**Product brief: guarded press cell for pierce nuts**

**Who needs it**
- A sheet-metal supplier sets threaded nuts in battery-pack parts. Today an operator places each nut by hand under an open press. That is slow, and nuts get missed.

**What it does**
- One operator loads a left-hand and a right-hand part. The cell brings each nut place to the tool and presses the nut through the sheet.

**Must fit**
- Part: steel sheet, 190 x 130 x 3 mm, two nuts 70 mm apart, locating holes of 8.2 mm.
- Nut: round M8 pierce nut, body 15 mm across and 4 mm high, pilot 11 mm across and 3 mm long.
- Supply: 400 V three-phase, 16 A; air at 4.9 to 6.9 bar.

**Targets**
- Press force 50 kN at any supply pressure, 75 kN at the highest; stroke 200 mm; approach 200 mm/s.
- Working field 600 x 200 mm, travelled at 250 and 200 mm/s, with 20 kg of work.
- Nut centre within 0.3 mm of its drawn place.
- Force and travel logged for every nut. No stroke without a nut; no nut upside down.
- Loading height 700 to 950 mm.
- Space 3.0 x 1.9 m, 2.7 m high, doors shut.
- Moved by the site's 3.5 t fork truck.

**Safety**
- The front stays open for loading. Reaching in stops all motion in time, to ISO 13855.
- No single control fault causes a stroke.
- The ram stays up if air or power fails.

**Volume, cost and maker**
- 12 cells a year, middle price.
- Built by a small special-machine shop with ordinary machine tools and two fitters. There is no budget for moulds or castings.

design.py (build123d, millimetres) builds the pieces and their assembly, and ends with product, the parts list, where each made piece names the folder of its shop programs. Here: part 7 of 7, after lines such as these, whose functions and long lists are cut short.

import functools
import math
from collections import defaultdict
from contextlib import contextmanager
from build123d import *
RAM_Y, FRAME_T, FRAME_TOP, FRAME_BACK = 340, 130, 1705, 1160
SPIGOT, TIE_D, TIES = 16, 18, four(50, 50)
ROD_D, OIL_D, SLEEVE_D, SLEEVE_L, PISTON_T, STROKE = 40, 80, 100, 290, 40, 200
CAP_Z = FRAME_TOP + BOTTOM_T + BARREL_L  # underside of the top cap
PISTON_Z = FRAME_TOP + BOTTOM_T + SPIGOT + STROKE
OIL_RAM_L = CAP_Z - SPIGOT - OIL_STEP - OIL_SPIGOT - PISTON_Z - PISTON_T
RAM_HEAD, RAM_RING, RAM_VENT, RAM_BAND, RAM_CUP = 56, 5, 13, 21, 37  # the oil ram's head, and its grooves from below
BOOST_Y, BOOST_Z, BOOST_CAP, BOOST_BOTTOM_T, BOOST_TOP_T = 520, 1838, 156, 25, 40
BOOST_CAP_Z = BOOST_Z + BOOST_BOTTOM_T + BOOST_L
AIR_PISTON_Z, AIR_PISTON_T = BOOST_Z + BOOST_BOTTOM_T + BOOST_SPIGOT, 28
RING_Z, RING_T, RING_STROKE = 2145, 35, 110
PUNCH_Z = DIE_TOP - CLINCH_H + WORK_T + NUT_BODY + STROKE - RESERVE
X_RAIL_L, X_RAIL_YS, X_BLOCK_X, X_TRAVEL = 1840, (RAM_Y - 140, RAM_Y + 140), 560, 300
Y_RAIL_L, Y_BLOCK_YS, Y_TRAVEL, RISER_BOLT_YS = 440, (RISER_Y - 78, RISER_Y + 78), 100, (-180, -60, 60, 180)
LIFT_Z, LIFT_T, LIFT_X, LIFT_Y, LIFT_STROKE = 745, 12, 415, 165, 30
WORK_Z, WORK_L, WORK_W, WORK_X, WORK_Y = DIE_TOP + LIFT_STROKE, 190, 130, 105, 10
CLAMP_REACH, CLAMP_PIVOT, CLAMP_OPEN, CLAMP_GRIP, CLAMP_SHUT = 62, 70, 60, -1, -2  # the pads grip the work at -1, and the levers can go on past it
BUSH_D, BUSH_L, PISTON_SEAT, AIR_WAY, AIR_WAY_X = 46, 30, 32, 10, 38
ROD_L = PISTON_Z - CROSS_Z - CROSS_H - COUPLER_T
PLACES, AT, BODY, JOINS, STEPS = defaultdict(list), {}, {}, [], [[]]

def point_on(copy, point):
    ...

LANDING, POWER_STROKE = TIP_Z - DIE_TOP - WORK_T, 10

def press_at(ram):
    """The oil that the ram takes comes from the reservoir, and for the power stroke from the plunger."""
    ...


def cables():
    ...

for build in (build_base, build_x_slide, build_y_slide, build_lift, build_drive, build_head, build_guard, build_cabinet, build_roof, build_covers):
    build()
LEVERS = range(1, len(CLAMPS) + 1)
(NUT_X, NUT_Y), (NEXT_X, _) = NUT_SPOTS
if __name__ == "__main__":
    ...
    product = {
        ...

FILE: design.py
        # Air on the work piston makes the approach, at the speed that the throttle sets and with 2.7 kN; oil gives this force, at 20 mm/s; the brake is the rod lock
        "drives": [{"joint": "ram", "by": ["Oil sleeve-1", "Oil ram-1"], "rated": 50000, "peak": 75000, "speed": 200, "brake": True},
                   {"joint": "plunger", "by": ["Intensifier barrel-1", "Air piston-1"], "rated": 6000, "peak": 8460, "speed": 200},
                   {"joint": "x", "by": ["X motor-1", "X rotor-1"], "rated": 1350, "peak": 4000, "speed": 250},
                   {"joint": "y", "by": ["Y motor-1", "Y rotor-1"], "rated": 700, "peak": 2100, "speed": 200},
                   {"joint": "lift", "by": ["Lift cylinder-1", "Lift rod-1"], "rated": 1200, "peak": 1370, "speed": 50},  # the two cylinders together
                   *[{"joint": f"clamp {k}", "by": [f"Clamp body-{k}", f"Clamp lever-{k}"], "rated": 8, "peak": 8, "speed": 180} for k in LEVERS]],
        "tools": [{"on": "Fixture plate-1", "at": [0, RAM_Y, WORK_Z], "payload_kg": 20}, {"on": "Punch-1", "at": [0, RAM_Y, PUNCH_Z], "payload_kg": 0.01}],
        # 400 V 16 A from the inlet through the main switch. Drive breaker C10, then contactors K1 and K2 in series, feed both servo drives (3 A, 9 A peak):
        #   drive 1 the X motor (2.4 N m, 2 A, 6 A peak), drive 2 the Y motor (1.3 N m, 1.2 A), each by an orange power and a black encoder cable.
        # 230 V from the control breaker C6 feeds the power supply, the computer and the screen (1.8 A).
        # 24 V 10 A feeds, through four channels of 4 A, PLC, safety relay, force amplifier, and the terminals for displays, valves, lamps and sensors (3.5 A).
        #   PLC outputs of 0.5 A: valve terminal (escapement, nut blast, air to the rod lock), table valves (lift, clamps), tower and work light.
        #   PLC inputs: four limit switches, the Y home switch, the sensors of lift and clamps, and the nut sensor. Force amplifier: load cell and transducer.
        #   The slides run only with lift and ram up and all clamps shut, and the ram only with the lift down and a nut in the fingers.
        #   Safety relay in: curtain, stop button, both start buttons, the PLC's call for a stroke, and feedback from safety valve, rod lock, K1 and K2.
        #   Safety relay out: both solenoids of the safety valve, the rod lock's release valve, and safe stop 1 and safe torque off of both drives.
        #   The curtain drops these: the slides brake in 0.04 s and the ram stops in 0.1 s. The stop button then also opens K1, K2 and the regulator's exhaust valve.
        # Earth wires of their own run from the power terminals to the cabinet's floor, panel and door, the deck and both shelves.
        # Air of 4.9 to 6.9 bar: regulator, relief valve of 7 bar, safety valve; from this approach, power stroke (by the sequence valve) and return (by the throttle).
        #   Its inlet also feeds the valve terminal and the table valves, whose pilot check valves hold lift and clamps where they are when the air is let off.
        "cables": cables(),
        "order": STEPS[0],
        "show": [{"move": {f"clamp {k}": CLAMP_OPEN for k in LEVERS}, "seconds": 0.3}, {"move": {f"clamp {k}": CLAMP_GRIP for k in LEVERS}, "seconds": 0.3},
                 {"move": {"x": -NEXT_X, "y": -NUT_Y}, "seconds": 0.6}, {"move": {"lift": LIFT_STROKE}, "seconds": 0.4},
                 {"move": press_at(LANDING), "seconds": 0.5}, {"move": press_at(STROKE - POWER_STROKE), "seconds": 0.3}, {"move": press_at(STROKE), "seconds": 0.5},
                 {"move": press_at(LANDING), "seconds": 0.3}, {"move": press_at(0), "seconds": 0.5}, {"move": {"lift": 0}, "seconds": 0.4},
                 {"move": {"x": X_TRAVEL - 50, "y": -Y_TRAVEL}, "seconds": 1.6}, {"move": {"x": 0, "y": 0}, "seconds": 1}],
        "spec": {"size": [None, None, BOOST_CAP_Z + BOOST_TOP_T], "grams": 1770000, "volts": 400,
                 "work": [{"drive": "ram", "by": "fluid", "out": "ram", "travel": STROKE, "newtons": 50000, "rated": 75000},
                          {"drive": "lift", "by": "fluid", "out": "lift", "travel": LIFT_STROKE, "newtons": 200, "rated": 1370}],
                 "loads": [{"in": "Oil sleeve-1", "bar": 150}, {"in": "Work barrel-1", "bar": 6.9}, {"in": "Intensifier barrel-1", "bar": 6.9}],
                 "flows": [{"of": "air", "bar": 6, "in": point_on("Air fitting-1", (0, 0, 2)), "out": [AIR_WAY_X, RAM_Y, PISTON_Z - 100], "bore": 7},
                           {"of": "air", "bar": 6, "in": point_on("Air fitting-2", (0, 0, 2)), "out": [41, RAM_Y, PISTON_Z + PISTON_T + 20], "bore": 4},
                           {"of": "air", "bar": 6, "in": point_on("Air fitting-3", (0, 0, 2)), "out": [0, BOOST_Y, AIR_PISTON_Z - 1.5], "bore": 3},
                           {"of": "oil", "bar": 1, "in": [40, BOOST_Y, RING_Z + RING_T + 40], "out": [0, RAM_Y, CAP_Z - SPIGOT], "open": {"plunger": 0}, "shut": {"plunger": 60}, "bore": 6},
                           {"of": "air", "bar": 0.1, "in": [OIL_D / 2 - 6, RAM_Y, PISTON_Z + PISTON_T + OIL_RAM_L - RAM_HEAD + RAM_VENT + 2.5],
                            "out": [0, RAM_Y - ROD_D / 2 + 2, PISTON_Z - ROD_L + 12], "bore": 3}]}}
